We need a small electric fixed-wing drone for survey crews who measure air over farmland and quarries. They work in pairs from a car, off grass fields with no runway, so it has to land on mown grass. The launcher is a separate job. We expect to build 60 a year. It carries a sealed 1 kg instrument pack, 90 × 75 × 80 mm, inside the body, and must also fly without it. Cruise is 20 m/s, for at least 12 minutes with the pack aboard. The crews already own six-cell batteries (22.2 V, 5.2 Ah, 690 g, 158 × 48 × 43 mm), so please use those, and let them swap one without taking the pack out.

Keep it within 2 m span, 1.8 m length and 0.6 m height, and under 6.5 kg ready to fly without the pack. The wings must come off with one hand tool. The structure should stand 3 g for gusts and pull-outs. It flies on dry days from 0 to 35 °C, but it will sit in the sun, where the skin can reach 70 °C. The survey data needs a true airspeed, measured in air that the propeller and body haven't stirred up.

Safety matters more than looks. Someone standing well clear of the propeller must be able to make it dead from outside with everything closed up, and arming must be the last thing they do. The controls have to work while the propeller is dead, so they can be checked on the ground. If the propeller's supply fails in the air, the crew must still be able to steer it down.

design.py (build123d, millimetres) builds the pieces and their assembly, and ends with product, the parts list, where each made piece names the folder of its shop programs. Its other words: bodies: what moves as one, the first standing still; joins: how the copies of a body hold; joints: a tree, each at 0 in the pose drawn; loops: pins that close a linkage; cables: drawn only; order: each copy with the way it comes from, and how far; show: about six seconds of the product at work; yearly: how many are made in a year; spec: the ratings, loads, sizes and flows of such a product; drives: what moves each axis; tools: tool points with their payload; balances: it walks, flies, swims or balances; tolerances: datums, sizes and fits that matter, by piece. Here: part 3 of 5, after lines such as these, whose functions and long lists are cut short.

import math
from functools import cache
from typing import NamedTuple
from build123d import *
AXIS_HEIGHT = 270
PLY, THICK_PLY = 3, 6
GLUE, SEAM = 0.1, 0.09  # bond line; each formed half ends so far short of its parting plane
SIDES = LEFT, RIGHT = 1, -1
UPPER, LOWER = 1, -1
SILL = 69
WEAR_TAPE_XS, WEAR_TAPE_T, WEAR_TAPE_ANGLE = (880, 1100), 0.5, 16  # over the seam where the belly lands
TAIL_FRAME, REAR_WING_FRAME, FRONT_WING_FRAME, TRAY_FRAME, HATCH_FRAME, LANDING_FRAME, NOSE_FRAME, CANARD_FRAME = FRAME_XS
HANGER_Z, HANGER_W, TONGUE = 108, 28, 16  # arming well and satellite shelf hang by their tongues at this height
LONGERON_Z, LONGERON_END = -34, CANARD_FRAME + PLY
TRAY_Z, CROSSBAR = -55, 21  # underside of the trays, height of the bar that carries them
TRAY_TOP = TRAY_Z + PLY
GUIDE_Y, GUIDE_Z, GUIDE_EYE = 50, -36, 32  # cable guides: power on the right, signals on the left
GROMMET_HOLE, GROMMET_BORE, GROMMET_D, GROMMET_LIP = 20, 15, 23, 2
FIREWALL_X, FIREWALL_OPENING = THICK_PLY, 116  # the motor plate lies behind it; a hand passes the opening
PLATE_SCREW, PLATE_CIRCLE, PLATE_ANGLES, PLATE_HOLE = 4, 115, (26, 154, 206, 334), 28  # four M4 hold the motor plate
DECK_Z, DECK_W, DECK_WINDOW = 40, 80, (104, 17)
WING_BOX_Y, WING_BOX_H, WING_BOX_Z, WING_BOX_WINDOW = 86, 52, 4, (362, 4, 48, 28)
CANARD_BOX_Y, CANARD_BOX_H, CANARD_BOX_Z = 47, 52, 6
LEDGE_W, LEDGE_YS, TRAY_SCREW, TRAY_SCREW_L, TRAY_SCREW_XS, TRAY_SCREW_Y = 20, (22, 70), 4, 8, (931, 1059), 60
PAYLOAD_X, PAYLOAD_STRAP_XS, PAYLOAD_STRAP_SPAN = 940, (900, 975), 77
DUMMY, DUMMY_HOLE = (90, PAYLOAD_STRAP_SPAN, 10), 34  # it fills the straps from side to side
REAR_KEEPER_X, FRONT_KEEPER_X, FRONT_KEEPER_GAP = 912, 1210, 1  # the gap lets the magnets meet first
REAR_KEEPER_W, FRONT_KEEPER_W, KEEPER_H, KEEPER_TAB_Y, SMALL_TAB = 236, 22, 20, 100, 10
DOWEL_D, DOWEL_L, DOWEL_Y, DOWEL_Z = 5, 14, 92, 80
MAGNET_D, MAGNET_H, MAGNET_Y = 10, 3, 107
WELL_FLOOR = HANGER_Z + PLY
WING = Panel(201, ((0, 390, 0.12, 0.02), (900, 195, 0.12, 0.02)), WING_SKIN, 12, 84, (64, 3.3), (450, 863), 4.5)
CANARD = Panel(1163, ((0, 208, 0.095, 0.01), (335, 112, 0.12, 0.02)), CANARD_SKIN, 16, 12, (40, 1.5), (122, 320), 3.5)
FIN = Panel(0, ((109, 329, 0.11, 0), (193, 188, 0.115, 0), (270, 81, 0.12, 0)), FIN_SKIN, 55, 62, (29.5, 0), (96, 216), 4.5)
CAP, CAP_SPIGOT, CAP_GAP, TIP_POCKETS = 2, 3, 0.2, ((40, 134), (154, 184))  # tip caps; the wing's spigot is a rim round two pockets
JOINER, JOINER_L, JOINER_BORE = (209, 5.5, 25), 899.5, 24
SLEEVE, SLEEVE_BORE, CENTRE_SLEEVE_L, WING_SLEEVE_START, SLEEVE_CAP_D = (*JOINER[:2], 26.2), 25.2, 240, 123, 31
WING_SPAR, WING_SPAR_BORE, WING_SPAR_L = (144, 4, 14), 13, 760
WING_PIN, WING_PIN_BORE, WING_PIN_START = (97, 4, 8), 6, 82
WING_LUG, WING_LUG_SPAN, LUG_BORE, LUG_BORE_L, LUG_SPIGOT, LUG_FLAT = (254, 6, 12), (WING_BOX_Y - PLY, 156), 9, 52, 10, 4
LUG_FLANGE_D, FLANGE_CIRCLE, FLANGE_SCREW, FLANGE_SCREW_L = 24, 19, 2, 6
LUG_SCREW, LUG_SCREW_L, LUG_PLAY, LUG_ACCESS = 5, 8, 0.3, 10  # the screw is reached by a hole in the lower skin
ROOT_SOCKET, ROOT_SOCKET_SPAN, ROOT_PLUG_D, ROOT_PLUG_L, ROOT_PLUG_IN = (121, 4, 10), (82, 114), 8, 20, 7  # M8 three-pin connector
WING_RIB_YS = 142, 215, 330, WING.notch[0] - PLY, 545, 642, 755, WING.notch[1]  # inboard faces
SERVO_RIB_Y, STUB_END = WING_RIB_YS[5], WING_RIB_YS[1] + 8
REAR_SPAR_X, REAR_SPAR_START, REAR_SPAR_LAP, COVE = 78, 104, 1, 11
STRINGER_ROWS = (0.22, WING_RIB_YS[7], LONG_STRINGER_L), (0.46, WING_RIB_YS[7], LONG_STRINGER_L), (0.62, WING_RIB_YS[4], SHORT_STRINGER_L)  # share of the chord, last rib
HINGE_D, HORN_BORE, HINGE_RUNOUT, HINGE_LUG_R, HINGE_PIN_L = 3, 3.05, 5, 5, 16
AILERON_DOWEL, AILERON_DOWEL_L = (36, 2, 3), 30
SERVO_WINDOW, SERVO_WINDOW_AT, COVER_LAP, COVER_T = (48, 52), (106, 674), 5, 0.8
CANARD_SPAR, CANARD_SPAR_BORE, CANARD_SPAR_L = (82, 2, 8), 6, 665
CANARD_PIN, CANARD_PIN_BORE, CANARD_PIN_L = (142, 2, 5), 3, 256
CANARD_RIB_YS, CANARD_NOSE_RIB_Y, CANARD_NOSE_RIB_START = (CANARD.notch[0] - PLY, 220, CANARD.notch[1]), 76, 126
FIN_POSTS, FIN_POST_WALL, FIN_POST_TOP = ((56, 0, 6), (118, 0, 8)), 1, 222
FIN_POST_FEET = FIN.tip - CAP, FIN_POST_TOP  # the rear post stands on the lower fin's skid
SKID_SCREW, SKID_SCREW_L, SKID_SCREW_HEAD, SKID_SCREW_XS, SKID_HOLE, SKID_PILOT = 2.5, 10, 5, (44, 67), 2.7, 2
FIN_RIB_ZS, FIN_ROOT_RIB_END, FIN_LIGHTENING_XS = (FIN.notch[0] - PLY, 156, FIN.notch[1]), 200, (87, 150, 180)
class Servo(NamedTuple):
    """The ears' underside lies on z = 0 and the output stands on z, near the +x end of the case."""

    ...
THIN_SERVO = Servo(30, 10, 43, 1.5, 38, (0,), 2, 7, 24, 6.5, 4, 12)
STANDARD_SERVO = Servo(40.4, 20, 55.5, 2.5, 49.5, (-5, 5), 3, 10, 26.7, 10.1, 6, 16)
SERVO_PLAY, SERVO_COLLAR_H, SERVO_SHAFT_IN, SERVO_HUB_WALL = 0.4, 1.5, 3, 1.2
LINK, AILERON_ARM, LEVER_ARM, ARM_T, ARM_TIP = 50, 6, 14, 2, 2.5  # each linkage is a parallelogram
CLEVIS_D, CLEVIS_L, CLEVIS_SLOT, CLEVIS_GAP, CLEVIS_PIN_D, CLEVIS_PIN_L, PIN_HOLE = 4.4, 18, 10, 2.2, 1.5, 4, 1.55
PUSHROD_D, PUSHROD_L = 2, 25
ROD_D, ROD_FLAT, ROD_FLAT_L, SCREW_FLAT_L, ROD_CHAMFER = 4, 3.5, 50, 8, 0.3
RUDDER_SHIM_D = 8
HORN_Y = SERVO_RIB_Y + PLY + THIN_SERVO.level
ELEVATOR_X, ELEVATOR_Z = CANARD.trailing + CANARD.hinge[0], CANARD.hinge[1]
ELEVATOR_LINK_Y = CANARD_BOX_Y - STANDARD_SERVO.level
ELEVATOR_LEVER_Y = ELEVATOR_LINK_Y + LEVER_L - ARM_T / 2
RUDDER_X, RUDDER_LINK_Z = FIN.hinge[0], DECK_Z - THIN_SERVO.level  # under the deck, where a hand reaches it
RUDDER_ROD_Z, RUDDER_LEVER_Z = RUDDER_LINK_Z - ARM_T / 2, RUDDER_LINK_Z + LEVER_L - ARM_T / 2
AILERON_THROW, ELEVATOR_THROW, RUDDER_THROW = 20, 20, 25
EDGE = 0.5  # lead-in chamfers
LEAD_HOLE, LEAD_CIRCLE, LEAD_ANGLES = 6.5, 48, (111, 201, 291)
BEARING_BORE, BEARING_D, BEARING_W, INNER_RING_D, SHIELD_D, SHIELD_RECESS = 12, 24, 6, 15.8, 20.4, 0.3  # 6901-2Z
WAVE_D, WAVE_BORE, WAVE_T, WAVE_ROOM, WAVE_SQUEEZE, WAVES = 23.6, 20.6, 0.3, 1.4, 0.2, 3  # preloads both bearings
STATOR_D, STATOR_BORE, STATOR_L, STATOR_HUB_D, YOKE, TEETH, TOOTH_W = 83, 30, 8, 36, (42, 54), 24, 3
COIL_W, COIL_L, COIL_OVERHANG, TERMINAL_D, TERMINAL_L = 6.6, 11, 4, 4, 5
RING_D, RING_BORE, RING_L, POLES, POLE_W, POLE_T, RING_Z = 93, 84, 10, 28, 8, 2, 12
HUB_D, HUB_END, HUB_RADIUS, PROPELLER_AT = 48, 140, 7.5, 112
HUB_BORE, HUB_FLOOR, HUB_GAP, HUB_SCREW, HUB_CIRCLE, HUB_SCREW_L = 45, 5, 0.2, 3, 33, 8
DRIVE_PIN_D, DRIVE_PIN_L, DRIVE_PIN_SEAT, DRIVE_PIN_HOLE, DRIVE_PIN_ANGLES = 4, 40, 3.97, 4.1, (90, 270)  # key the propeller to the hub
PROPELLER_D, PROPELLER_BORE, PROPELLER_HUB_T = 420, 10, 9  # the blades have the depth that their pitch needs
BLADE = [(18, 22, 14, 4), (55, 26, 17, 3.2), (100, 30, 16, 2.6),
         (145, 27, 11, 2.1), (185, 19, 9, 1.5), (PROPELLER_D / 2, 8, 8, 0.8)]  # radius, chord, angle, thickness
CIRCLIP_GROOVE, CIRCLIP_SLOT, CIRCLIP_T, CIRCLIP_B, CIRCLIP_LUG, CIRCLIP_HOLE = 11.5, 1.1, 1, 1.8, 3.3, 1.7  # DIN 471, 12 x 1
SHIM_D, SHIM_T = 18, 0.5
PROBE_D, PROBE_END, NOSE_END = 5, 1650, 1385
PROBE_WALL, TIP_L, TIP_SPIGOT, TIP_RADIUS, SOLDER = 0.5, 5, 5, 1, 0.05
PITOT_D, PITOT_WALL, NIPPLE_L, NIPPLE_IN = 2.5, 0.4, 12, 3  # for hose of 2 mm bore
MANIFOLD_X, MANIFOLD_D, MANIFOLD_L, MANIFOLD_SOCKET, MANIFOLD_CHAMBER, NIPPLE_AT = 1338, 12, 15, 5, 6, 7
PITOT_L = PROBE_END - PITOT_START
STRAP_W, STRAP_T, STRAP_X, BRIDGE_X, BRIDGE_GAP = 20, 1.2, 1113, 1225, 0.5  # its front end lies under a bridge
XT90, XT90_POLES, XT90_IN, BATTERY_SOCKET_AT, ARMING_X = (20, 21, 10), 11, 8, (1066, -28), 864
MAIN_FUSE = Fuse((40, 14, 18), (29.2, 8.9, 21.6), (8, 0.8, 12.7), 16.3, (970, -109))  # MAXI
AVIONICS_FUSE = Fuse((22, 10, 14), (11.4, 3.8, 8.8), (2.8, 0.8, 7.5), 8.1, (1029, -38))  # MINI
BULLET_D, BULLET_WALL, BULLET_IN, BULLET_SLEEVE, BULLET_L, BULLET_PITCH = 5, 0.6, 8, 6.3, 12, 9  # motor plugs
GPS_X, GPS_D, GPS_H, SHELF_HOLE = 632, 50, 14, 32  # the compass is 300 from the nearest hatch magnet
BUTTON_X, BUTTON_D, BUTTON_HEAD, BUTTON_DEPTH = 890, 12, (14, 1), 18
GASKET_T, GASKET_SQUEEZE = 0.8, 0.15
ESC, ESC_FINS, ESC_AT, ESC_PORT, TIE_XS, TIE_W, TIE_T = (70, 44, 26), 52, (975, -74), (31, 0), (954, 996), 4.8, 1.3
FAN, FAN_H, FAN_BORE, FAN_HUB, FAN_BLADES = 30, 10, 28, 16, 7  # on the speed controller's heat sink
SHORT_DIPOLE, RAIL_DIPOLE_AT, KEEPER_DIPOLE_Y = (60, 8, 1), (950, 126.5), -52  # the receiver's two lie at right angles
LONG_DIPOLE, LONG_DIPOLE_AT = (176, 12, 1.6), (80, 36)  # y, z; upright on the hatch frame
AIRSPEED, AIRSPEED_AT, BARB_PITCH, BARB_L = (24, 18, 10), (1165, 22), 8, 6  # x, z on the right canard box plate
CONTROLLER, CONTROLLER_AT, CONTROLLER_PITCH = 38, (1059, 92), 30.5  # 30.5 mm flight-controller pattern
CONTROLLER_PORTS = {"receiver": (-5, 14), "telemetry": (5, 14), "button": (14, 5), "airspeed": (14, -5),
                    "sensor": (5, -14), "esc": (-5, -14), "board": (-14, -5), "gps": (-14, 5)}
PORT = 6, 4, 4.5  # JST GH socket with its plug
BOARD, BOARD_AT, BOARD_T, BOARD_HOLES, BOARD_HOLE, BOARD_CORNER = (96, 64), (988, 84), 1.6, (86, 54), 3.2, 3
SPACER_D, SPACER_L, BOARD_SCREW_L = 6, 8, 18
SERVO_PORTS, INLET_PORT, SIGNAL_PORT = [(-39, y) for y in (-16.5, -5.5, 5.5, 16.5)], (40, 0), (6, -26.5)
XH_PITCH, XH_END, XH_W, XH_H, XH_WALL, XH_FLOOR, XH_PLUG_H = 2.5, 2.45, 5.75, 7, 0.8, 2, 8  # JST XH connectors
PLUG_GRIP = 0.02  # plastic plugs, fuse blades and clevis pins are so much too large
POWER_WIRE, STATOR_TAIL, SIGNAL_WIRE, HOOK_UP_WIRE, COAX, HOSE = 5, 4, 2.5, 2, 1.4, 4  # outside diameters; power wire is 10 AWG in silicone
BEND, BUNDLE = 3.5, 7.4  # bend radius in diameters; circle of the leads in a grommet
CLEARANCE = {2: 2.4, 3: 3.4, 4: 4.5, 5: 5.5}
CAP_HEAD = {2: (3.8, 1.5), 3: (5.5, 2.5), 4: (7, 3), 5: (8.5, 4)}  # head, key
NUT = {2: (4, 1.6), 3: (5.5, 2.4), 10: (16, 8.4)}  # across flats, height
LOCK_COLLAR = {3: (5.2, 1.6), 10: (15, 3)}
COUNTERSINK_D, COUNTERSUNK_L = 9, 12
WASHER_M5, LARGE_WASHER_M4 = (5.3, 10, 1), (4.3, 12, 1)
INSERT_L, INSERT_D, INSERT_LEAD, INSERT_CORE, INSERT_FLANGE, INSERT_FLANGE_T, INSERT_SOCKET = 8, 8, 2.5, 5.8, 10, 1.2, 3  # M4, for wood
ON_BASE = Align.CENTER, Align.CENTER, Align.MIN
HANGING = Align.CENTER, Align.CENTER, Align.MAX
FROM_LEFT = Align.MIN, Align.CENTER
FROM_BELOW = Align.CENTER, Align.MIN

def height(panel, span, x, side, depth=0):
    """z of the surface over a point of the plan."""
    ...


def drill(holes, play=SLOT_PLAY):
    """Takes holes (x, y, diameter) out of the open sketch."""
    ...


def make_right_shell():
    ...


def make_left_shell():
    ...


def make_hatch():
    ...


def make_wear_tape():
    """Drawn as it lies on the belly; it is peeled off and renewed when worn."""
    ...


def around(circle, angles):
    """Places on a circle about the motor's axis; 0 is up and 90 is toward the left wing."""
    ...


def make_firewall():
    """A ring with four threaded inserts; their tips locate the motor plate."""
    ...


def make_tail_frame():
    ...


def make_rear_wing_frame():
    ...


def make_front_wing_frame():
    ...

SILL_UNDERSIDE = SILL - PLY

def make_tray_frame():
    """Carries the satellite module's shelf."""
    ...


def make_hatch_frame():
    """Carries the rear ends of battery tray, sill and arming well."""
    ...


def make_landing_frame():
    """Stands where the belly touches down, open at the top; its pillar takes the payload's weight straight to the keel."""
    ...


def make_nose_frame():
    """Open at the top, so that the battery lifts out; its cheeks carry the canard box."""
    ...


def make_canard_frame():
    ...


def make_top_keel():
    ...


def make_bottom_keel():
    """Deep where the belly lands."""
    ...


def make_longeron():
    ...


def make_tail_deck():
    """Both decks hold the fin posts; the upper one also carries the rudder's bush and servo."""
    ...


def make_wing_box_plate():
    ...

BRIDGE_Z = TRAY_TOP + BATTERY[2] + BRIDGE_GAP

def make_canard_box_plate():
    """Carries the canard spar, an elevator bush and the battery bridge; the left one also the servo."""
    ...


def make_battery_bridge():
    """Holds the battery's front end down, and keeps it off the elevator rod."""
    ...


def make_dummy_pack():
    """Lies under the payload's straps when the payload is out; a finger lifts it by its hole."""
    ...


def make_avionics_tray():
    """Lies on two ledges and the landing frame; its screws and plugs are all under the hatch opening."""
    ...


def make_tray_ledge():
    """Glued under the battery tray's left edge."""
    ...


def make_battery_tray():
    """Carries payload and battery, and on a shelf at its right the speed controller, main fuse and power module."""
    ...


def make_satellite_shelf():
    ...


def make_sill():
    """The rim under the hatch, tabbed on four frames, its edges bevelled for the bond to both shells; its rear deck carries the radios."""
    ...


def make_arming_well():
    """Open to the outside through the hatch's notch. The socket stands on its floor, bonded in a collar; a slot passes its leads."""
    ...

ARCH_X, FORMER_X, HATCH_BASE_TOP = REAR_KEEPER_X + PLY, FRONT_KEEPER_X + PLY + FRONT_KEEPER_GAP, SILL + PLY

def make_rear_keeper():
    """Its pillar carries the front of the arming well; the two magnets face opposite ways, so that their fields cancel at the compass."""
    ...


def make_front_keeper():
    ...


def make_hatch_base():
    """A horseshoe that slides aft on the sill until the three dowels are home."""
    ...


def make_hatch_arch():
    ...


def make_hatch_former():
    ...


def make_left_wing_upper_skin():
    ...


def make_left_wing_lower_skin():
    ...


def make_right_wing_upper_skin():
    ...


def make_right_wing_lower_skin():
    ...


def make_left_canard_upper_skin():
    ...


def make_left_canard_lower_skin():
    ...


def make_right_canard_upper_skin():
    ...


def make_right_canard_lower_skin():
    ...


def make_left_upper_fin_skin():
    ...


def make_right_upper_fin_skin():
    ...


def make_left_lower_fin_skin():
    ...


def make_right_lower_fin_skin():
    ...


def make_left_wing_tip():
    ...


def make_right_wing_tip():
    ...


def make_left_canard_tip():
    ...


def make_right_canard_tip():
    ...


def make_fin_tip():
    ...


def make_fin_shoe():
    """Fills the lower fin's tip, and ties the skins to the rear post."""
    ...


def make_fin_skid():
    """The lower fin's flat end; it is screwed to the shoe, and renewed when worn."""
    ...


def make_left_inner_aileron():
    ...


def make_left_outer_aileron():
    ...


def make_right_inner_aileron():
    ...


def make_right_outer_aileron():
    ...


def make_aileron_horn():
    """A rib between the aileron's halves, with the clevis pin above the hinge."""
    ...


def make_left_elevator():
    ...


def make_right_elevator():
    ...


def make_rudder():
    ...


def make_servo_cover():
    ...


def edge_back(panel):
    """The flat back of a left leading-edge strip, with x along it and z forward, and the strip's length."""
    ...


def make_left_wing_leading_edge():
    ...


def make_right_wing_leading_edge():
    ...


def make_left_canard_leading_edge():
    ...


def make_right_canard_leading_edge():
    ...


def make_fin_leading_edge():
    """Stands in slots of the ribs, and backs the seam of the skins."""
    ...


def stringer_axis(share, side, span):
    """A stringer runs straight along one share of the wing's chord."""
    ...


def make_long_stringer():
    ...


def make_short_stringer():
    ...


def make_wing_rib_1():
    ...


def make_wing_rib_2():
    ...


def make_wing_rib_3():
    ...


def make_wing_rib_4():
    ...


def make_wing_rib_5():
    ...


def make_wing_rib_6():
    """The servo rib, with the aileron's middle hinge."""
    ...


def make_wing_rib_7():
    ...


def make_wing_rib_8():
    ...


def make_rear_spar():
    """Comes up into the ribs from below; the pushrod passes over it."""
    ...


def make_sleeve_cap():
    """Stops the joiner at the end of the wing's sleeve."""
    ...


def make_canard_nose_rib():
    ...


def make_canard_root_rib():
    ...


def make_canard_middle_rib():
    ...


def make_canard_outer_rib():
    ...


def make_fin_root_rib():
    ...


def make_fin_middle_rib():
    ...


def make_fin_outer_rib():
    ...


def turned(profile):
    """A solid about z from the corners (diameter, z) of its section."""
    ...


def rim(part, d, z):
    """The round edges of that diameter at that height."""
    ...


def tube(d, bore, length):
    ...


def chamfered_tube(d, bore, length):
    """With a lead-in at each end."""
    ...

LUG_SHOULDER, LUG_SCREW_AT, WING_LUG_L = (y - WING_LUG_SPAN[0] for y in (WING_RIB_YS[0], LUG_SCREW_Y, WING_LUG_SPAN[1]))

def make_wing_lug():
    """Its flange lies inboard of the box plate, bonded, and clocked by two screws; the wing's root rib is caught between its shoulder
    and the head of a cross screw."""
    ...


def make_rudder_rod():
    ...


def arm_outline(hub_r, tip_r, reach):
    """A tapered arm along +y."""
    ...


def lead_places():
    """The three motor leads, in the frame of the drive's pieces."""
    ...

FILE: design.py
def make_pitot_tube():
    return tube(PITOT_D, PITOT_D - 2 * PITOT_WALL, PITOT_L)


def make_static_nipple():
    return tube(PITOT_D, PITOT_D - 2 * PITOT_WALL, NIPPLE_L)


TIP_SPIGOT_D = PROBE_D - 2 * PROBE_WALL - SOLDER


def make_probe_tip():
    with BuildPart() as tip:
        add(turned([(0, -TIP_SPIGOT), (TIP_SPIGOT_D, -TIP_SPIGOT), (TIP_SPIGOT_D, 0), (PROBE_D, 0), (PROBE_D, TIP_L), (0, TIP_L)]))
        fillet(rim(tip, PROBE_D, TIP_L), TIP_RADIUS)
        Hole((PITOT_D + SOLDER) / 2)
    return tip.part


def make_probe_manifold():
    """Total pressure leaves straight aft, static pressure by the nipple."""
    with BuildPart() as manifold:
        Cylinder(MANIFOLD_D / 2, MANIFOLD_L, align=ON_BASE)
        with Locations((0, 0, MANIFOLD_L)):
            CounterBoreHole((PROBE_D - 2 * PROBE_WALL) / 2, (PROBE_D + SOLDER) / 2, MANIFOLD_SOCKET, MANIFOLD_SOCKET + MANIFOLD_CHAMBER)
        Hole((PITOT_D + SOLDER) / 2)
        with BuildSketch(Plane.YZ):
            with Locations((0, NIPPLE_AT)):
                Circle((PITOT_D + SOLDER) / 2)
        extrude(amount=MANIFOLD_D, mode=Mode.SUBTRACT)
    return manifold.part


def make_servo_power_board():
    with BuildPart() as board:
        with BuildSketch():
            RectangleRounded(*BOARD, BOARD_CORNER)
            with GridLocations(*BOARD_HOLES, 2, 2):
                Circle(BOARD_HOLE / 2, mode=Mode.SUBTRACT)
        extrude(amount=BOARD_T)
    return board.part


# ================================================================ bought pieces
def make_stator():
    """Twenty-four wound teeth on a spoked hub, with three terminals."""
    with BuildPart() as stator:
        with BuildSketch():
            Circle(STATOR_D / 2)
            Circle(STATOR_D / 2 - 1.5, mode=Mode.SUBTRACT)
            with PolarLocations(STATOR_D / 2, TEETH, 180 / TEETH):
                Rectangle(TOOTH_W * 2, 2, mode=Mode.SUBTRACT)
            with PolarLocations(YOKE[0] / 2, TEETH):
                Rectangle((STATOR_D - YOKE[0]) / 2 - 1, TOOTH_W, align=FROM_LEFT)
            Circle(YOKE[1] / 2)
            Circle(YOKE[0] / 2, mode=Mode.SUBTRACT)
            with PolarLocations(0, 3):
                Rectangle(YOKE[0] + 2, 2 * TOOTH_W)
            Circle(STATOR_HUB_D / 2)
            Circle(STATOR_BORE / 2, mode=Mode.SUBTRACT)
        extrude(amount=STATOR_L)
        with Locations((0, 0, STATOR_L / 2)):
            with PolarLocations((YOKE[1] + COIL_L) / 2 + 1, TEETH):
                Box(COIL_L, COIL_W, STATOR_L + 2 * COIL_OVERHANG)
        with Locations(*lead_places()):
            Cylinder(TERMINAL_D / 2, TERMINAL_L, align=HANGING)
    return stator.part


def make_magnet_ring():
    with BuildPart() as ring:
        with BuildSketch():
            Circle(RING_D / 2)
            Circle(RING_BORE / 2 + POLE_T, mode=Mode.SUBTRACT)
            with PolarLocations(RING_BORE / 2, POLES):
                Rectangle(POLE_T + GLUE, POLE_W, align=FROM_LEFT)
        extrude(amount=RING_L)
    return ring.part


def make_bearing_outer_ring():
    inner = INNER_RING_D + GLUE
    low, high = SHIELD_RECESS, BEARING_W - SHIELD_RECESS
    return turned([(BEARING_D, 0), (BEARING_D, BEARING_W), (SHIELD_D, BEARING_W), (SHIELD_D, high), (inner, high), (inner, low), (SHIELD_D, low),
                   (SHIELD_D, 0)])


def make_wave_washer():
    wave = (WAVE_ROOM + WAVE_SQUEEZE - WAVE_T) / 2
    angles = [math.radians(a) for a in range(0, 360, 10)]
    edges = [Edge.make_spline([(d / 2 * math.cos(a), d / 2 * math.sin(a), wave * (1 + math.cos(WAVES * a))) for a in angles], periodic=True)
             for d in (WAVE_BORE, WAVE_D)]
    with BuildPart() as washer:
        extrude(Face.make_surface_from_curves(*edges), amount=WAVE_T, dir=(0, 0, 1))
    return washer.part


def make_circlip():
    with BuildPart() as clip:
        with BuildSketch():
            Circle(CIRCLIP_GROOVE / 2 + CIRCLIP_B)
            with Locations(*[((CIRCLIP_GROOVE + CIRCLIP_LUG) / 2 - 1, side * CIRCLIP_LUG) for side in SIDES]):
                Circle(CIRCLIP_LUG / 2 + 0.3)
                Circle(CIRCLIP_HOLE / 2 - 0.2, mode=Mode.SUBTRACT)
            Circle(CIRCLIP_GROOVE / 2, mode=Mode.SUBTRACT)
            Rectangle(SHIM_D, CIRCLIP_LUG - 1, align=FROM_LEFT, mode=Mode.SUBTRACT)
        extrude(amount=CIRCLIP_T)
    return clip.part


def make_propeller():
    sections = []
    for r, width, angle, thickness in BLADE:
        edges = [Edge.make_three_point_arc((-width / 2, 0), (0, bulge * thickness), (width / 2, 0)) for bulge in (-0.8, 0.2)]
        sections.append(Plane.YZ.offset(r) * Rot(0, 0, -angle) * Pos(0, thickness / 4) * Face(Wire(edges)))
    with BuildPart() as blade:
        loft(sections)
    with BuildPart() as propeller:
        Cylinder(HUB_D / 2, PROPELLER_HUB_T)
        with PolarLocations(0, 2):
            add(blade.part)
        Hole(PROPELLER_BORE / 2)
        with PolarLocations(HUB_CIRCLE / 2, 2, DRIVE_PIN_ANGLES[0]):
            Hole(DRIVE_PIN_HOLE / 2)
    return propeller.part


def servo_case(servo):
    with BuildPart() as case:
        with BuildSketch(Plane.XY.offset(-servo.down)):
            with Locations((servo.middle, 0)):
                RectangleRounded(servo.length, servo.width, 1)
        extrude(amount=servo.down + servo.up)
        with BuildSketch():
            with Locations((servo.middle, 0)):
                RectangleRounded(servo.ears, servo.width, 1)
            drill([(*p, CLEARANCE[servo.screw]) for p in servo.holes], 0)
        extrude(amount=servo.ear_thickness)
        with Locations((0, 0, servo.up)):
            Cylinder(servo.spline, SERVO_COLLAR_H, align=ON_BASE)
        with Locations((0, 0, servo.up + SERVO_COLLAR_H)):
            Hole((servo.spline + GLUE) / 2, SERVO_SHAFT_IN)
    return case.part


def servo_output(servo, reach):
    """The splined shaft with its arm and the arm's screw."""
    hub, collar, top = servo.spline / 2 + SERVO_HUB_WALL, servo.up + SERVO_COLLAR_H, servo.level + ARM_T / 2
    with BuildPart() as output:
        add(turned([(0, collar - SERVO_SHAFT_IN), (servo.spline, collar - SERVO_SHAFT_IN), (servo.spline, collar + GLUE), (2 * hub - 1, collar + GLUE),
                    (2 * hub - 1, top - ARM_T), (servo.spline, top - ARM_T), (servo.spline, top + 1), (0, top + 1)]))
        with BuildSketch(Plane.XY.offset(top - ARM_T)):
            add(arm_outline(hub, ARM_TIP, reach))
            drill([(0, reach, PIN_HOLE)], 0)
        extrude(amount=ARM_T)
    return output.part


def make_clevis():
    with BuildPart() as clevis:
        with BuildSketch():
            Circle(CLEVIS_D / 2)
            Rectangle(CLEVIS_SLOT + 1, CLEVIS_D, align=FROM_LEFT)
        extrude(amount=CLEVIS_D / 2, both=True)
        Box(2 * CLEVIS_SLOT, 2 * CLEVIS_D, CLEVIS_GAP, mode=Mode.SUBTRACT)
        Hole((CLEVIS_PIN_D - PLUG_GRIP) / 2)
        with BuildSketch(Plane.YZ.offset(CLEVIS_SLOT + 1)):
            Circle(CLEVIS_D / 2 - GLUE)
        extrude(amount=CLEVIS_L - CLEVIS_SLOT - 1)
        with BuildSketch(Plane.YZ.offset(CLEVIS_SLOT)):
            Circle(PUSHROD_D / 2)
        extrude(amount=CLEVIS_L, mode=Mode.SUBTRACT)
    return clevis.part


def make_pushrod():
    with BuildPart() as rod:
        Cylinder(PUSHROD_D / 2, PUSHROD_L, align=HANGING)
    return rod.part


def make_grommet():
    with BuildPart() as grommet:
        with Locations((0, 0, GROMMET_LIP / 2), (0, 0, -PLY - GROMMET_LIP / 2)):
            Cylinder(GROMMET_D / 2, GROMMET_LIP)
        fillet(grommet.edges().filter_by(GeomType.CIRCLE), 0.4 * GROMMET_LIP)
        Cylinder(GROMMET_HOLE / 2, PLY, align=HANGING)
        Hole(GROMMET_BORE / 2)
        fillet(rim(grommet, GROMMET_BORE, GROMMET_LIP) + rim(grommet, GROMMET_BORE, -PLY - GROMMET_LIP), 0.2 * GROMMET_LIP)
    return grommet.part


def pin(d, length):
    with BuildPart() as part:
        Cylinder(d / 2, length, align=ON_BASE)
        chamfer(part.edges().filter_by(GeomType.CIRCLE), min(d / 10, EDGE))
    return part.part

def cap_screw(d, length):
    head, key = CAP_HEAD[d]
    with BuildPart() as screw:
        Cylinder(head / 2, d, align=ON_BASE)
        Cylinder(d / 2, length, align=HANGING)
        with BuildSketch(Plane.XY.offset(d)):
            RegularPolygon(key / 2, 6, major_radius=False)
        extrude(amount=-0.55 * d, mode=Mode.SUBTRACT)
    return screw.part


def set_screw(d, length):
    with BuildPart() as screw:
        Cylinder(d / 2, length, align=HANGING)
        chamfer(screw.edges().sort_by(Axis.Z)[0], 0.12 * d)
        with BuildSketch():
            RegularPolygon(d / 4, 6, major_radius=False)
        extrude(amount=-d / 2, mode=Mode.SUBTRACT)
    return screw.part


def countersunk_screw(d):
    with BuildPart() as screw:
        add(turned([(0, 0), (0, -COUNTERSUNK_L), (d, -COUNTERSUNK_L), (d, (d - COUNTERSINK_D) / 2), (COUNTERSINK_D, 0)]))
        with BuildSketch():
            RegularPolygon(CAP_HEAD[3][1] / 2, 6, major_radius=False)
        extrude(amount=-1.8, mode=Mode.SUBTRACT)
    return screw.part


def nut(d, locking=False):
    flats, tall = NUT[d]
    with BuildPart() as part:
        with BuildSketch():
            RegularPolygon(flats / 2, 6, major_radius=False)
        extrude(amount=tall)
        if locking:
            Cylinder(LOCK_COLLAR[d][0] / 2, tall + LOCK_COLLAR[d][1], align=ON_BASE)
        Hole(d / 2)
    return part.part


def make_skid_screw():
    with BuildPart() as screw:
        add(turned([(0, 0), (0, -SKID_SCREW_L), (SKID_SCREW, 3 - SKID_SCREW_L), (SKID_SCREW, (SKID_SCREW - SKID_SCREW_HEAD) / 2), (SKID_SCREW_HEAD, 0)]))
        with BuildSketch():
            RegularPolygon(SKID_PILOT / 2, 6)
        extrude(amount=-1, mode=Mode.SUBTRACT)
    return screw.part


def make_insert():
    """Screwed into wood from behind by a hexagon key; its flange lies on the wood at z = 0."""
    tip, run_in = INSERT_FLANGE_T - INSERT_L, INSERT_FLANGE_T - INSERT_L + INSERT_LEAD / 2
    with BuildPart() as insert:
        add(turned([(PLATE_SCREW, tip), (INSERT_CORE, tip), (INSERT_CORE, run_in), (INSERT_D, run_in), (INSERT_D, 0), (INSERT_FLANGE, 0),
                    (INSERT_FLANGE, INSERT_FLANGE_T), (PLATE_SCREW, INSERT_FLANGE_T)]))
        with BuildSketch(Plane.XY.offset(INSERT_FLANGE_T)):
            RegularPolygon(PLATE_SCREW / 2 + GLUE, 6, major_radius=False)
        extrude(amount=-INSERT_SOCKET, mode=Mode.SUBTRACT)
    return insert.part


def make_root_socket():
    d, length = ROOT_SOCKET[2], ROOT_SOCKET_SPAN[1] - ROOT_SOCKET_SPAN[0]
    flange, floor = WING_BOX_Y - ROOT_SOCKET_SPAN[0], length - ROOT_PLUG_IN
    return turned([(0, 0), (d + 3, 0), (d + 3, flange), (d, flange), (d, length), (ROOT_PLUG_D, length), (ROOT_PLUG_D, floor), (0, floor)])


def make_root_plug():
    nose, grip = ROOT_PLUG_D + 2 * PLUG_GRIP, ROOT_SOCKET[2]
    return turned([(0, 0), (nose, 0), (nose, ROOT_PLUG_IN), (grip, ROOT_PLUG_IN), (grip, ROOT_PLUG_L - 5), (grip / 2, ROOT_PLUG_L), (0, ROOT_PLUG_L)])


def module(size, ports=((0, 0),), rounding=2):
    """A cased or sleeved unit standing on z = 0, with its signal sockets on top."""
    with BuildPart() as unit:
        Box(*size, align=ON_BASE)
        fillet(unit.edges().filter_by(Axis.X), rounding)
        if ports:
            with Locations(*[(x, y, size[2]) for x, y in ports]):
                Box(*PORT, align=ON_BASE)
    return unit.part


SENSOR_PORTS = {"signal": (-7, 7), "minus": (-7, -5), "plus": (3, 7), "ground": (7, -5)}  # minus and plus are the tap for the board


POWER_INLET = Location(Plane((ESC[0] / 2, 0, GUIDE_Z - TRAY_TOP), x_dir=(0, 0, -1), z_dir=(1, 0, 0)))
MOTOR_OUTLETS = [Location(Plane((-ESC[0] / 2, k * BULLET_PITCH, GUIDE_Z - TRAY_TOP), z_dir=(1, 0, 0))) for k in (1, 0, -1)]


def make_speed_controller():
    """An XT90 socket in its front end, three motor sockets in its rear end, and a fan that blows down through its fins."""
    with BuildPart() as esc:
        add(module(ESC, [ESC_PORT], 1))
        extrude(POWER_INLET * xt90_outline(1), -XT90_IN, mode=Mode.SUBTRACT)
        with Locations(*MOTOR_OUTLETS):
            Cylinder(BULLET_D / 2, BULLET_IN, align=ON_BASE, mode=Mode.SUBTRACT)
        with BuildSketch(Plane.XY.offset(ESC[2])):
            with GridLocations(0, 5, 1, 7):
                Rectangle(ESC_FINS, 2.5)
        extrude(amount=-6, mode=Mode.SUBTRACT)
        with BuildSketch(Plane.XY.offset(ESC[2])):
            RectangleRounded(FAN, FAN, BOARD_CORNER)
            Circle(FAN_BORE / 2, mode=Mode.SUBTRACT)
            Circle(FAN_HUB / 2)
            with PolarLocations(0, FAN_BLADES):
                Rectangle(FAN_BORE / 2 + EDGE, 1, align=FROM_LEFT)
        extrude(amount=FAN_H)
    return esc.part


def make_airspeed_sensor():
    with BuildPart() as sensor:
        add(module(AIRSPEED, (), 1))
        with Locations(Plane((-AIRSPEED[0] / 2, 0, AIRSPEED[2] / 2), x_dir=(0, 1, 0), z_dir=(-1, 0, 0))):
            Box(*PORT, align=ON_BASE)
        with BuildSketch(Plane.YZ.offset(AIRSPEED[0] / 2)):
            with Locations(*[(side * BARB_PITCH / 2, AIRSPEED[2] / 2) for side in SIDES]):
                Circle(PITOT_D / 2)
        extrude(amount=BARB_L)
    return sensor.part


def make_flight_controller():
    with BuildPart() as controller:
        with BuildSketch():
            RectangleRounded(CONTROLLER, CONTROLLER, BOARD_CORNER)
            with GridLocations(CONTROLLER_PITCH, CONTROLLER_PITCH, 2, 2):
                Circle(BOARD_HOLE / 2, mode=Mode.SUBTRACT)
        extrude(amount=BOARD_T)
        with Locations((0, 0, BOARD_T)):
            Box(SMALL_TAB, SMALL_TAB, BOARD_T, align=ON_BASE)
        with Locations(*[Location((x, y, BOARD_T), (0, 0, 90 * (abs(x) > abs(y)))) for x, y in CONTROLLER_PORTS.values()]):
            Box(*PORT, align=ON_BASE)
    return controller.part


def make_satellite_module():
    with BuildPart() as gps:
        Cylinder(GPS_D / 2, GPS_H, align=ON_BASE)
        fillet(gps.edges().sort_by(Axis.Z)[-1], GPS_H / 3)
    return gps.part


def dipole(size):
    """A flat printed antenna, fed at its middle."""
    with BuildPart() as antenna:
        with BuildSketch():
            RectangleRounded(*size[:2], 1)
        extrude(amount=size[2])
    return antenna.part


def make_safety_button():
    head, tall = BUTTON_HEAD
    return turned([(0, -BUTTON_DEPTH), (BUTTON_D, -BUTTON_DEPTH), (BUTTON_D, 0), (head, 0), (head, tall), (head - 5, tall),
                   (head - 5, tall + EDGE), (0, tall + EDGE)])


def make_button_nut():
    with BuildPart() as part:
        with BuildSketch():
            RegularPolygon(BUTTON_HEAD[0] / 2, 6, major_radius=False)
            Circle(BUTTON_D / 2, mode=Mode.SUBTRACT)
        extrude(amount=PLY)
    return part.part


def xt90_outline(inset):
    """Two cut corners key the plug."""
    with BuildSketch() as sketch:
        Rectangle(XT90[2] - 2 * inset, XT90[1] - 2 * inset)
        chamfer(sketch.vertices().group_by(Axis.Y)[-1], 2.5 - inset / 2)
    return sketch.sketch


def make_power_socket():
    with BuildPart() as socket:
        extrude(xt90_outline(0), -XT90[0])
        extrude(xt90_outline(1), -XT90_IN, mode=Mode.SUBTRACT)
    return socket.part


def make_power_plug():
    with BuildPart() as plug:
        extrude(xt90_outline(0), XT90[0] - XT90_IN)
        extrude(xt90_outline(1 - PLUG_GRIP), -XT90_IN)
    return plug.part


def make_arming_plug():
    """A plug whose poles are bridged by a loop to pull it by."""
    with BuildPart() as plug:
        add(make_power_plug())
        with BuildSketch(Plane.XY.offset(XT90[0] - XT90_IN)):
            with Locations((0, XT90_POLES / 2)):
                Circle(2.5)
        revolve(axis=Axis((0, 0, XT90[0] - XT90_IN), (1, 0, 0)), revolution_arc=180)
    return plug.part


def make_motor_plug():
    """The hollow pin is slit into four sprung fingers, drawn as the socket closes them."""
    bore = BULLET_D - 2 * BULLET_WALL
    with BuildPart() as plug:
        add(turned([(0, -BULLET_L), (BULLET_SLEEVE, -BULLET_L), (BULLET_SLEEVE, 0), (BULLET_D, 0), (BULLET_D, BULLET_IN - 1),
                    (BULLET_D - BULLET_WALL, BULLET_IN), (bore, BULLET_IN), (bore, 0), (0, 0)]))
        with Locations(Location((0, 0, 1), 0), Location((0, 0, 1), 90)):
            Box(BULLET_SLEEVE, BULLET_WALL, BULLET_IN, align=ON_BASE, mode=Mode.SUBTRACT)
    return plug.part


def make_motor_socket():
    return turned([(BULLET_D, 0), (BULLET_SLEEVE, 0), (BULLET_SLEEVE, BULLET_L), (0, BULLET_L), (0, BULLET_IN), (BULLET_D, BULLET_IN)])


def blade_fuse(kind):
    with BuildPart() as fuse:
        Box(*kind.body, align=ON_BASE)
        fillet(fuse.edges().filter_by(Axis.Z), 1)
        with GridLocations(kind.pitch, 0, 2, 1):
            Box(*kind.blade, align=HANGING)
    return fuse.part


def fuse_holder(kind):
    width, thickness, depth = kind.blade
    with BuildPart() as holder:
        add(module(kind.holder, ()))
        with Locations((0, 0, kind.holder[2])):
            with GridLocations(kind.pitch, 0, 2, 1):
                Box(width, thickness - 2 * PLUG_GRIP, depth, align=HANGING, mode=Mode.SUBTRACT)
    return holder.part


def xh_length(ways):
    return (ways - 1) * XH_PITCH + 2 * XH_END


def xh_socket(ways):
    with BuildPart() as socket:
        Box(xh_length(ways), XH_W, XH_H, align=ON_BASE)
        with Locations((0, 0, XH_FLOOR)):
            Box(xh_length(ways) - 2 * XH_WALL, XH_W - 2 * XH_WALL, XH_H, align=ON_BASE, mode=Mode.SUBTRACT)
            Box(XH_PITCH / 2, XH_W, XH_H, align=(Align.CENTER, Align.MIN, Align.MIN), mode=Mode.SUBTRACT)
    return socket.part


def xh_plug(ways):
    with BuildPart() as plug:
        Box(xh_length(ways) - 2 * (XH_WALL - PLUG_GRIP), XH_W - 2 * (XH_WALL - PLUG_GRIP), XH_PLUG_H, align=ON_BASE)
        Box(XH_PITCH / 2, XH_W / 2, XH_PLUG_H, align=(Align.CENTER, Align.MIN, Align.MIN))
    return plug.part


def band(size, width, thickness):
    """A strap or tie round a unit and the tray under it, with its buckle on top."""
    with BuildPart() as part:
        with BuildSketch(Plane.YZ):
            with Locations((0, (size[2] - PLY) / 2)):
                RectangleRounded(size[1] + 2 * thickness, size[2] + PLY + 2 * thickness, thickness)
                Rectangle(size[1], size[2] + PLY, mode=Mode.SUBTRACT)
        extrude(amount=width / 2, both=True)
        with Locations((0, 0, size[2] + thickness)):
            Box(width + 3, SMALL_TAB, PLY, align=ON_BASE)
    return part.part


def make_harness_tie():
    """Round the three motor leads; its head stops against a grommet and takes a pull on them."""
    bore = BUNDLE + POWER_WIRE
    with BuildPart() as tie:
        with BuildSketch():
            Circle(bore / 2 + TIE_T)
            Rectangle(TIE_W, bore / 2 + TIE_T + TIE_W, align=FROM_BELOW)
            Circle(bore / 2, mode=Mode.SUBTRACT)
        extrude(amount=TIE_W)
    return tie.part


# ================================================================ places
FORWARD, LEFTWARD, UP = Vector(1, 0, 0), Vector(0, 1, 0), Vector(0, 0, 1)
AFT, RIGHTWARD, DOWN = -FORWARD, -LEFTWARD, -UP
HANDS = {LEFT: "Left", RIGHT: "Right"}


def world(*point):
    """A point given from the centre of the tail face."""
    return Vector(*point) + UP * AXIS_HEIGHT


def place(point=(0, 0, 0), z_dir=UP, x_dir=None):
    if x_dir is None:
        x_dir = LEFTWARD if Vector(z_dir).X else FORWARD
    return Location(Plane(world(point), x_dir=x_dir, z_dir=z_dir))


def level(z):
    return place((0, 0, z))


def athwart(x, y=0, z=0):
    return place((x, y, z), FORWARD)


def lengthwise(y, side, x=0, thickness=PLY):
    """An upright plate whose inboard face lies y from the centre plane."""
    return place((x, side * (y + thickness / 2) + thickness / 2, 0), RIGHTWARD)


def spanwise(panel, tube_at, start, side):
    """Something round that points outboard from the span start."""
    return place((panel.trailing + tube_at[0], side * start, tube_at[1]), LEFTWARD * side)


def on_shaft(distance, z_dir=AFT):
    return place((-distance, 0, 0), z_dir, UP)


def round_shaft(distance, circle, angles):
    return [athwart(-distance, y, z) for y, z in around(circle, angles)]


def cover_place(side):
    """Tangent to the lower skin over the servo window."""
    x, y = SERVO_WINDOW_AT
    skin_at = lambda dx, dy: Vector(WING.trailing + x + dx, side * (y + dy), height(WING, y + dy, x + dx, LOWER))
    half = SERVO_WINDOW[0] / 2
    along, outboard = skin_at(half, 0) - skin_at(-half, 0), skin_at(0, half) - skin_at(0, -half)
    return place(skin_at(0, 0), outboard.cross(along) * side, along)


def on_side(vector, side):
    """A point or direction of a left panel, for the panel on that side."""
    return Vector(vector.X, side * vector.Y, vector.Z)


def edge_place(panel, side):
    back, _ = edge_back(panel)
    return place(on_side(back.origin, side) + FORWARD * panel.trailing, on_side(back.z_dir, side), on_side(back.x_dir, side))


def stringer_places(rows):
    """Each stringer runs inboard from its last rib, with one face on the skin."""
    places = []
    for side in SIDES:
        for share, last, _ in rows:
            for face in (UPPER, LOWER):
                end, root = (stringer_axis(share, face, span) for span in (last + PLY + 1, WING_RIB_YS[0]))
                along = (root - end).normalized()
                chordwise = stringer_axis(share - 0.01, face, last) - stringer_axis(share + 0.01, face, last)
                places.append(place(on_side(end, side) + FORWARD * WING.trailing, on_side(along, side), on_side(chordwise - along * chordwise.dot(along), side)))
    return places


class Linkage(NamedTuple):
    """A servo's arm and a control surface's horn or lever, of one length, with the pushrod between them."""

    name: str
    servo: Servo
    hinge: Vector  # on the surface's axis, level with the pushrod
    axis: Vector  # the way the servo's output points
    arm: Vector
    way: Vector  # from the surface to the servo
    case_x: Vector
    throw: float
    peak: float

    @property
    def output(self):
        return self.hinge + self.way * LINK

    @property
    def seat(self):
        return place(self.output - self.axis * self.servo.level, self.axis, self.case_x)

    @property
    def arm_place(self):
        return place(self.output - self.axis * self.servo.level, self.axis, self.arm.cross(self.axis))

    @property
    def screws(self):
        return [self.seat * Pos(x, y, self.servo.ear_thickness) for x, y in self.servo.holes]

    @property
    def nuts(self):
        return [self.seat * Location((x, y, -PLY), (180, 0, 0)) for x, y in self.servo.holes]

    @property
    def clevises(self):
        return [place(end + self.arm, self.axis, way) for end, way in ((self.hinge, self.way), (self.output, -self.way))]

    def on_rod(self, distance):
        return place(self.hinge + self.arm + self.way * distance, self.way)


LINKAGES = *AILERONS, RUDDER, ELEVATOR = [
    *[Linkage(f"{HANDS[side].lower()} aileron", THIN_SERVO, Vector(WING.trailing + WING.hinge[0], side * HORN_Y, WING.hinge[1]), LEFTWARD * side,
              UP * AILERON_ARM, FORWARD, FORWARD, AILERON_THROW, 0.7) for side in SIDES],
    Linkage("rudder", THIN_SERVO, Vector(RUDDER_X, 0, RUDDER_LINK_Z), DOWN, LEFTWARD * LEVER_ARM, FORWARD, AFT, RUDDER_THROW, 0.7),
    Linkage("elevator", STANDARD_SERVO, Vector(ELEVATOR_X, ELEVATOR_LINK_Y, ELEVATOR_Z), RIGHTWARD, UP * LEVER_ARM, AFT, FORWARD, ELEVATOR_THROW, 1.2),
]
LEVERS = [place((RUDDER_X, 0, RUDDER_LEVER_Z), DOWN, AFT), place((ELEVATOR_X, ELEVATOR_LEVER_Y, ELEVATOR_Z), RIGHTWARD)]
ROD_BUSHES = [*[spanwise(CANARD, CANARD.hinge, -CANARD_BOX_Y, -side) for side in SIDES], place((RUDDER_X, 0, DECK_Z), DOWN)]
WING_LUGS = [place((WING.trailing + WING_LUG[0], side * WING_LUG_SPAN[0], WING_LUG[1]), LEFTWARD * side, DOWN) for side in SIDES]
ON_WING, ON_CANARD, ON_SIDE = place((WING.trailing, 0, 0)), place((CANARD.trailing, 0, 0)), place(z_dir=RIGHTWARD)
ON_LOWER_FIN = place(z_dir=LEFTWARD)
GUIDE_XS = REAR_WING_FRAME, FRONT_WING_FRAME, TRAY_FRAME, HATCH_FRAME
HARNESS_TIE_X = REAR_WING_FRAME + PLY + GROMMET_LIP
HINGE_START, HINGE_L = WING.notch[0] - PLY - HINGE_RUNOUT, WING.notch[1] - WING.notch[0] + 2 * (PLY + HINGE_RUNOUT)
WING_SLEEVE_L, WING_PIN_L, WING_SPAR_START = WING.notch[0] - WING_SLEEVE_START, STUB_END - WING_PIN_START, WING.tip - CAP - EDGE - WING_SPAR_L
HINGE_PIN_IN = HINGE_PIN_L - PLY - ARM_T  # how far a hinge pin stands into its surface
ROOT_PLUG_START = ROOT_SOCKET_SPAN[1] - ROOT_PLUG_IN
BATTERY_PLUG_AT = place((*BATTERY_SOCKET_AT, TRAY_TOP + XT90[2] / 2), LEFTWARD, DOWN)
ARMING_PLUG_AT, ESC_PLACE = place((ARMING_X, 0, WELL_FLOOR + XT90[0]), UP, LEFTWARD), place((*ESC_AT, TRAY_TOP))
MAIN_FUSE_AT, AVIONICS_FUSE_AT = place((*MAIN_FUSE.at, TRAY_TOP)), place((*AVIONICS_FUSE.at, TRAY_TOP), UP, LEFTWARD)
TAIL_PLUGS, ESC_PLUGS = round_shaft(-BULLET_L, LEAD_CIRCLE, LEAD_ANGLES), [ESC_PLACE * at for at in MOTOR_OUTLETS]
PLATE_INSERTS = round_shaft(-FIREWALL_X - THICK_PLY, PLATE_CIRCLE, PLATE_ANGLES)
LEDGE_INSERTS = [place((x, TRAY_SCREW_Y, TRAY_Z - THICK_PLY), DOWN) for x in TRAY_SCREW_XS]
TRAY_WASHERS = [place((x, TRAY_SCREW_Y, TRAY_TOP)) for x in TRAY_SCREW_XS]
ON_WASHER = Pos(0, 0, LARGE_WASHER_M4[2])
SHORT_DIPOLES = place((*RAIL_DIPOLE_AT, SILL_UNDERSIDE), DOWN), place((REAR_KEEPER_X, KEEPER_DIPOLE_Y, DOWEL_Z), AFT)
LONG_DIPOLE_PLACE = place((HATCH_FRAME, *LONG_DIPOLE_AT), AFT, UP)
FIN_POST_SIZES = [(d, d - 2 * FIN_POST_WALL, FIN_POST_TOP + foot) for (_, _, d), foot in zip(FIN_POSTS, FIN_POST_FEET)]
AIRSPEED_PLACE = place((AIRSPEED_AT[0], -CANARD_BOX_Y, AIRSPEED_AT[1]), LEFTWARD)
MANIFOLD_PLACE = place((MANIFOLD_X, 0, 0), FORWARD, UP)
BOARD_PLACE, CONTROLLER_PLACE = (place((*at, TRAY_TOP + SPACER_L)) for at in (BOARD_AT, CONTROLLER_AT))
SERVO_SOCKETS = [BOARD_PLACE * Location((*at, BOARD_T), 90) for at in SERVO_PORTS]
INLET_SOCKET, SIGNAL_SOCKET = BOARD_PLACE * Location((*INLET_PORT, BOARD_T), 90), BOARD_PLACE * Pos(*SIGNAL_PORT, BOARD_T)
SEATED = Pos(0, 0, XH_FLOOR)
GASKET_PLACE = place((BUTTON_X, 0, WELL_FLOOR - GASKET_SQUEEZE))
BUTTON_PLACE = GASKET_PLACE * Pos(0, 0, GASKET_T)

if __name__ == "__main__":
    assembly = Compound(children=[
        # skin of fuselage and fins
        ON_SIDE * make_right_shell(),  # Right shell-1
        ON_SIDE * make_left_shell(),  # Left shell-1
        ON_SIDE * make_left_upper_fin_skin(),  # Left upper fin skin-1
        ON_SIDE * make_right_upper_fin_skin(),  # Right upper fin skin-1
        ON_LOWER_FIN * make_left_lower_fin_skin(),  # Left lower fin skin-1
        ON_LOWER_FIN * make_right_lower_fin_skin(),  # Right lower fin skin-1
        ON_SIDE * make_fin_tip(),  # Fin tip-1
        ON_LOWER_FIN * make_fin_shoe(),  # Fin shoe-1
        level(-FIN.tip) * make_fin_skid(),  # Fin skid-1
        *[place((x, 0, -FIN.tip), DOWN) * make_skid_screw() for x in SKID_SCREW_XS],  # Skid screw
        place() * Rot(-90 - WEAR_TAPE_ANGLE / 2, 0, 0) * make_wear_tape(),  # Wear tape-1
        # frame
        athwart(FIREWALL_X) * make_firewall(),  # Firewall-1
        *[at * make_insert() for at in (*PLATE_INSERTS, *LEDGE_INSERTS)],  # Insert
        athwart(TAIL_FRAME) * make_tail_frame(),  # Tail frame-1
        athwart(REAR_WING_FRAME) * make_rear_wing_frame(),  # Rear wing frame-1
        athwart(FRONT_WING_FRAME) * make_front_wing_frame(),  # Front wing frame-1
        athwart(TRAY_FRAME) * make_tray_frame(),  # Tray frame-1
        athwart(HATCH_FRAME) * make_hatch_frame(),  # Hatch frame-1
        athwart(LANDING_FRAME) * make_landing_frame(),  # Landing frame-1
        athwart(NOSE_FRAME) * make_nose_frame(),  # Nose frame-1
        athwart(CANARD_FRAME) * make_canard_frame(),  # Canard frame-1
        place((0, THICK_PLY / 2, 0), RIGHTWARD) * make_top_keel(),  # Top keel-1
        place((0, -THICK_PLY / 2, 0), LEFTWARD) * make_bottom_keel(),  # Bottom keel-1
        *[place((0, 0, LONGERON_Z + PLY * (side == RIGHT)), UP * side) * make_longeron() for side in SIDES],  # Longeron
        *[level(z) * make_tail_deck() for z in (DECK_Z, -DECK_Z - PLY)],  # Tail deck
        *[lengthwise(WING_BOX_Y, side) * make_wing_box_plate() for side in SIDES],  # Wing box plate
        *[lengthwise(CANARD_BOX_Y, side) * make_canard_box_plate() for side in SIDES],  # Canard box plate
        level(TRAY_Z) * make_avionics_tray(),  # Avionics tray-1
        *[place((x, 0, TRAY_Z - THICK_PLY)) * make_tray_ledge() for x in TRAY_SCREW_XS],  # Tray ledge
        *[at * tube(LARGE_WASHER_M4[1], LARGE_WASHER_M4[0], LARGE_WASHER_M4[2]) for at in TRAY_WASHERS],  # Large washer
        *[at * ON_WASHER * cap_screw(TRAY_SCREW, TRAY_SCREW_L) for at in TRAY_WASHERS],  # Tray screw
        level(TRAY_Z) * make_battery_tray(),  # Battery tray-1
        *[place((x, 0, TRAY_TOP)) * band((0, PAYLOAD_STRAP_SPAN, DUMMY[2]), STRAP_W, STRAP_T) for x in PAYLOAD_STRAP_XS],  # Payload strap
        place((BRIDGE_X, 0, BRIDGE_Z)) * make_battery_bridge(),  # Battery bridge-1
        place((PAYLOAD_X, 0, TRAY_TOP)) * make_dummy_pack(),  # Dummy pack-1
        level(HANGER_Z) * make_satellite_shelf(),  # Satellite shelf-1
        place() * make_arming_well(),  # Arming well-1
        level(SILL_UNDERSIDE) * make_sill(),  # Sill-1
        athwart(REAR_KEEPER_X) * make_rear_keeper(),  # Rear keeper-1
        athwart(FRONT_KEEPER_X) * make_front_keeper(),  # Front keeper-1
        *[athwart(x + PLY, side * GUIDE_Y, GUIDE_Z) * make_grommet() for x in GUIDE_XS for side in SIDES],  # Grommet
        # hatch
        place() * make_hatch(),  # Hatch-1
        level(SILL) * make_hatch_base(),  # Hatch base-1
        athwart(ARCH_X) * make_hatch_arch(),  # Hatch arch-1
        athwart(FORMER_X) * make_hatch_former(),  # Hatch former-1
        *[athwart(x + THICK_PLY - DOWEL_L, y, DOWEL_Z) * pin(DOWEL_D, DOWEL_L) for x, y in ((ARCH_X, DOWEL_Y), (ARCH_X, -DOWEL_Y), (FORMER_X, 0))],  # Hatch dowel
        *[athwart(x, side * MAGNET_Y, DOWEL_Z) * tube(MAGNET_D, 0, MAGNET_H) for x in (REAR_KEEPER_X, ARCH_X) for side in SIDES],  # Magnet
        # fins and rudder
        place((FIN_POSTS[0][0], 0, -FIN_POST_FEET[0])) * tube(*FIN_POST_SIZES[0]),  # Rear fin post-1
        place((FIN_POSTS[1][0], 0, -FIN_POST_FEET[1])) * tube(*FIN_POST_SIZES[1]),  # Front fin post-1
        *[place((0, way * PLY / 2, 0), RIGHTWARD * way) * make_fin_leading_edge() for way in (UPPER, LOWER)],  # Fin leading edge
        *[place((0, 0, way * FIN_RIB_ZS[0]), UP * way) * make_fin_root_rib() for way in (UPPER, LOWER)],  # Fin root rib
        *[place((0, 0, way * FIN_RIB_ZS[1]), UP * way) * make_fin_middle_rib() for way in (UPPER, LOWER)],  # Fin middle rib
        *[place((0, 0, way * FIN_RIB_ZS[2]), UP * way) * make_fin_outer_rib() for way in (UPPER, LOWER)],  # Fin outer rib
        ON_SIDE * make_rudder(),  # Rudder-1
        place((RUDDER_X, 0, RUDDER_ROD_Z), AFT, UP) * make_rudder_rod(),  # Rudder rod-1
        place((RUDDER_X, 0, FIN.notch[1] - HINGE_PIN_IN)) * pin(HINGE_D, HINGE_PIN_L),  # Rudder pin-1
        place((RUDDER_X, 0, FIN.notch[0])) * tube(RUDDER_SHIM_D, ROD_D + GLUE, SHIM_T),  # Rudder shim-1
        # wings
        spanwise(WING, SLEEVE, -CENTRE_SLEEVE_L / 2, LEFT) * tube(SLEEVE[2], SLEEVE_BORE, CENTRE_SLEEVE_L),  # Centre sleeve-1
        spanwise(WING, JOINER, -JOINER_L / 2, LEFT) * chamfered_tube(JOINER[2], JOINER_BORE, JOINER_L),  # Wing joiner-1
        ON_WING * make_left_wing_upper_skin(),  # Left wing upper skin-1
        ON_WING * make_left_wing_lower_skin(),  # Left wing lower skin-1
        ON_WING * make_right_wing_upper_skin(),  # Right wing upper skin-1
        ON_WING * make_right_wing_lower_skin(),  # Right wing lower skin-1
        ON_WING * make_left_wing_tip(),  # Left wing tip-1
        ON_WING * make_right_wing_tip(),  # Right wing tip-1
        edge_place(WING, LEFT) * make_left_wing_leading_edge(),  # Left wing leading edge-1
        edge_place(WING, RIGHT) * make_right_wing_leading_edge(),  # Right wing leading edge-1
        *[at * make_long_stringer() for at in stringer_places(STRINGER_ROWS[:2])],  # Long stringer
        *[at * make_short_stringer() for at in stringer_places(STRINGER_ROWS[2:])],  # Short stringer
        *[lengthwise(WING_RIB_YS[0], side, WING.trailing) * make_wing_rib_1() for side in SIDES],  # Wing rib 1
        *[lengthwise(WING_RIB_YS[1], side, WING.trailing) * make_wing_rib_2() for side in SIDES],  # Wing rib 2
        *[lengthwise(WING_RIB_YS[2], side, WING.trailing) * make_wing_rib_3() for side in SIDES],  # Wing rib 3
        *[lengthwise(WING_RIB_YS[3], side, WING.trailing) * make_wing_rib_4() for side in SIDES],  # Wing rib 4
        *[lengthwise(WING_RIB_YS[4], side, WING.trailing) * make_wing_rib_5() for side in SIDES],  # Wing rib 5
        *[lengthwise(WING_RIB_YS[5], side, WING.trailing) * make_wing_rib_6() for side in SIDES],  # Wing rib 6

        *[lengthwise(WING_RIB_YS[6], side, WING.trailing) * make_wing_rib_7() for side in SIDES],  # Wing rib 7
        *[lengthwise(WING_RIB_YS[7], side, WING.trailing) * make_wing_rib_8() for side in SIDES],  # Wing rib 8
        *[place((WING.trailing + REAR_SPAR_X + PLY * (side == RIGHT), 0, 0), FORWARD * side, LEFTWARD * side) * make_rear_spar() for side in SIDES],  # Rear spar
        *[spanwise(WING, WING_SPAR, WING_SPAR_START, side) * tube(WING_SPAR[2], WING_SPAR_BORE, WING_SPAR_L) for side in SIDES],  # Wing spar
        *[spanwise(WING, SLEEVE, WING_SLEEVE_START, side) * tube(SLEEVE[2], SLEEVE_BORE, WING_SLEEVE_L) for side in SIDES],  # Wing sleeve
        *[spanwise(WING, SLEEVE, WING.notch[0], side) * make_sleeve_cap() for side in SIDES],  # Sleeve cap
        *[spanwise(WING, WING_PIN, WING_PIN_START, side) * chamfered_tube(WING_PIN[2], WING_PIN_BORE, WING_PIN_L) for side in SIDES],  # Incidence pin
        *[at * make_wing_lug() for at in WING_LUGS],  # Wing lug
        *[at * Pos(way * FLANGE_CIRCLE / 2, 0, 2 * PLY) * cap_screw(FLANGE_SCREW, FLANGE_SCREW_L) for at in WING_LUGS for way in (UPPER, LOWER)],  # Flange screw
        *[at * Location((LUG_FLAT, 0, LUG_SCREW_AT), (0, 90, 0)) * cap_screw(LUG_SCREW, LUG_SCREW_L) for at in WING_LUGS],  # Wing screw
        *[spanwise(WING, ROOT_SOCKET, ROOT_SOCKET_SPAN[0], side) * make_root_socket() for side in SIDES],  # Root socket
        *[spanwise(WING, ROOT_SOCKET, ROOT_PLUG_START, side) * make_root_plug() for side in SIDES],  # Root plug
        *[cover_place(side) * make_servo_cover() for side in SIDES],  # Servo cover
        # ailerons
        ON_WING * make_left_inner_aileron(),  # Left inner aileron-1
        ON_WING * make_left_outer_aileron(),  # Left outer aileron-1
        ON_WING * make_right_inner_aileron(),  # Right inner aileron-1
        ON_WING * make_right_outer_aileron(),  # Right outer aileron-1
        *[lengthwise(HORN_Y - ARM_T / 2, side, WING.trailing, ARM_T) * make_aileron_horn() for side in SIDES],  # Aileron horn
        *[spanwise(WING, AILERON_DOWEL, HORN_Y - AILERON_DOWEL_L / 2, side) * pin(AILERON_DOWEL[2], AILERON_DOWEL_L) for side in SIDES],  # Aileron dowel
        *[spanwise(WING, WING.hinge, HINGE_START, side) * pin(HINGE_D, HINGE_L) for side in SIDES],  # Hinge rod
        # canards and elevators
        spanwise(CANARD, CANARD_SPAR, -CANARD_SPAR_L / 2, LEFT) * tube(CANARD_SPAR[2], CANARD_SPAR_BORE, CANARD_SPAR_L),  # Canard spar-1
        spanwise(CANARD, CANARD_PIN, -CANARD_PIN_L / 2, LEFT) * tube(CANARD_PIN[2], CANARD_PIN_BORE, CANARD_PIN_L),  # Canard pin-1
        ON_CANARD * make_left_canard_upper_skin(),  # Left canard upper skin-1
        ON_CANARD * make_left_canard_lower_skin(),  # Left canard lower skin-1
        ON_CANARD * make_right_canard_upper_skin(),  # Right canard upper skin-1
        ON_CANARD * make_right_canard_lower_skin(),  # Right canard lower skin-1
        ON_CANARD * make_left_canard_tip(),  # Left canard tip-1
        ON_CANARD * make_right_canard_tip(),  # Right canard tip-1
        edge_place(CANARD, LEFT) * make_left_canard_leading_edge(),  # Left canard leading edge-1
        edge_place(CANARD, RIGHT) * make_right_canard_leading_edge(),  # Right canard leading edge-1
        *[lengthwise(CANARD_NOSE_RIB_Y, side, CANARD.trailing) * make_canard_nose_rib() for side in SIDES],  # Canard nose rib
        *[lengthwise(CANARD_RIB_YS[0], side, CANARD.trailing) * make_canard_root_rib() for side in SIDES],  # Canard root rib
        *[lengthwise(CANARD_RIB_YS[1], side, CANARD.trailing) * make_canard_middle_rib() for side in SIDES],  # Canard middle rib
        *[lengthwise(CANARD_RIB_YS[2], side, CANARD.trailing) * make_canard_outer_rib() for side in SIDES],  # Canard outer rib
        ON_CANARD * make_left_elevator(),  # Left elevator-1
        ON_CANARD * make_right_elevator(),  # Right elevator-1
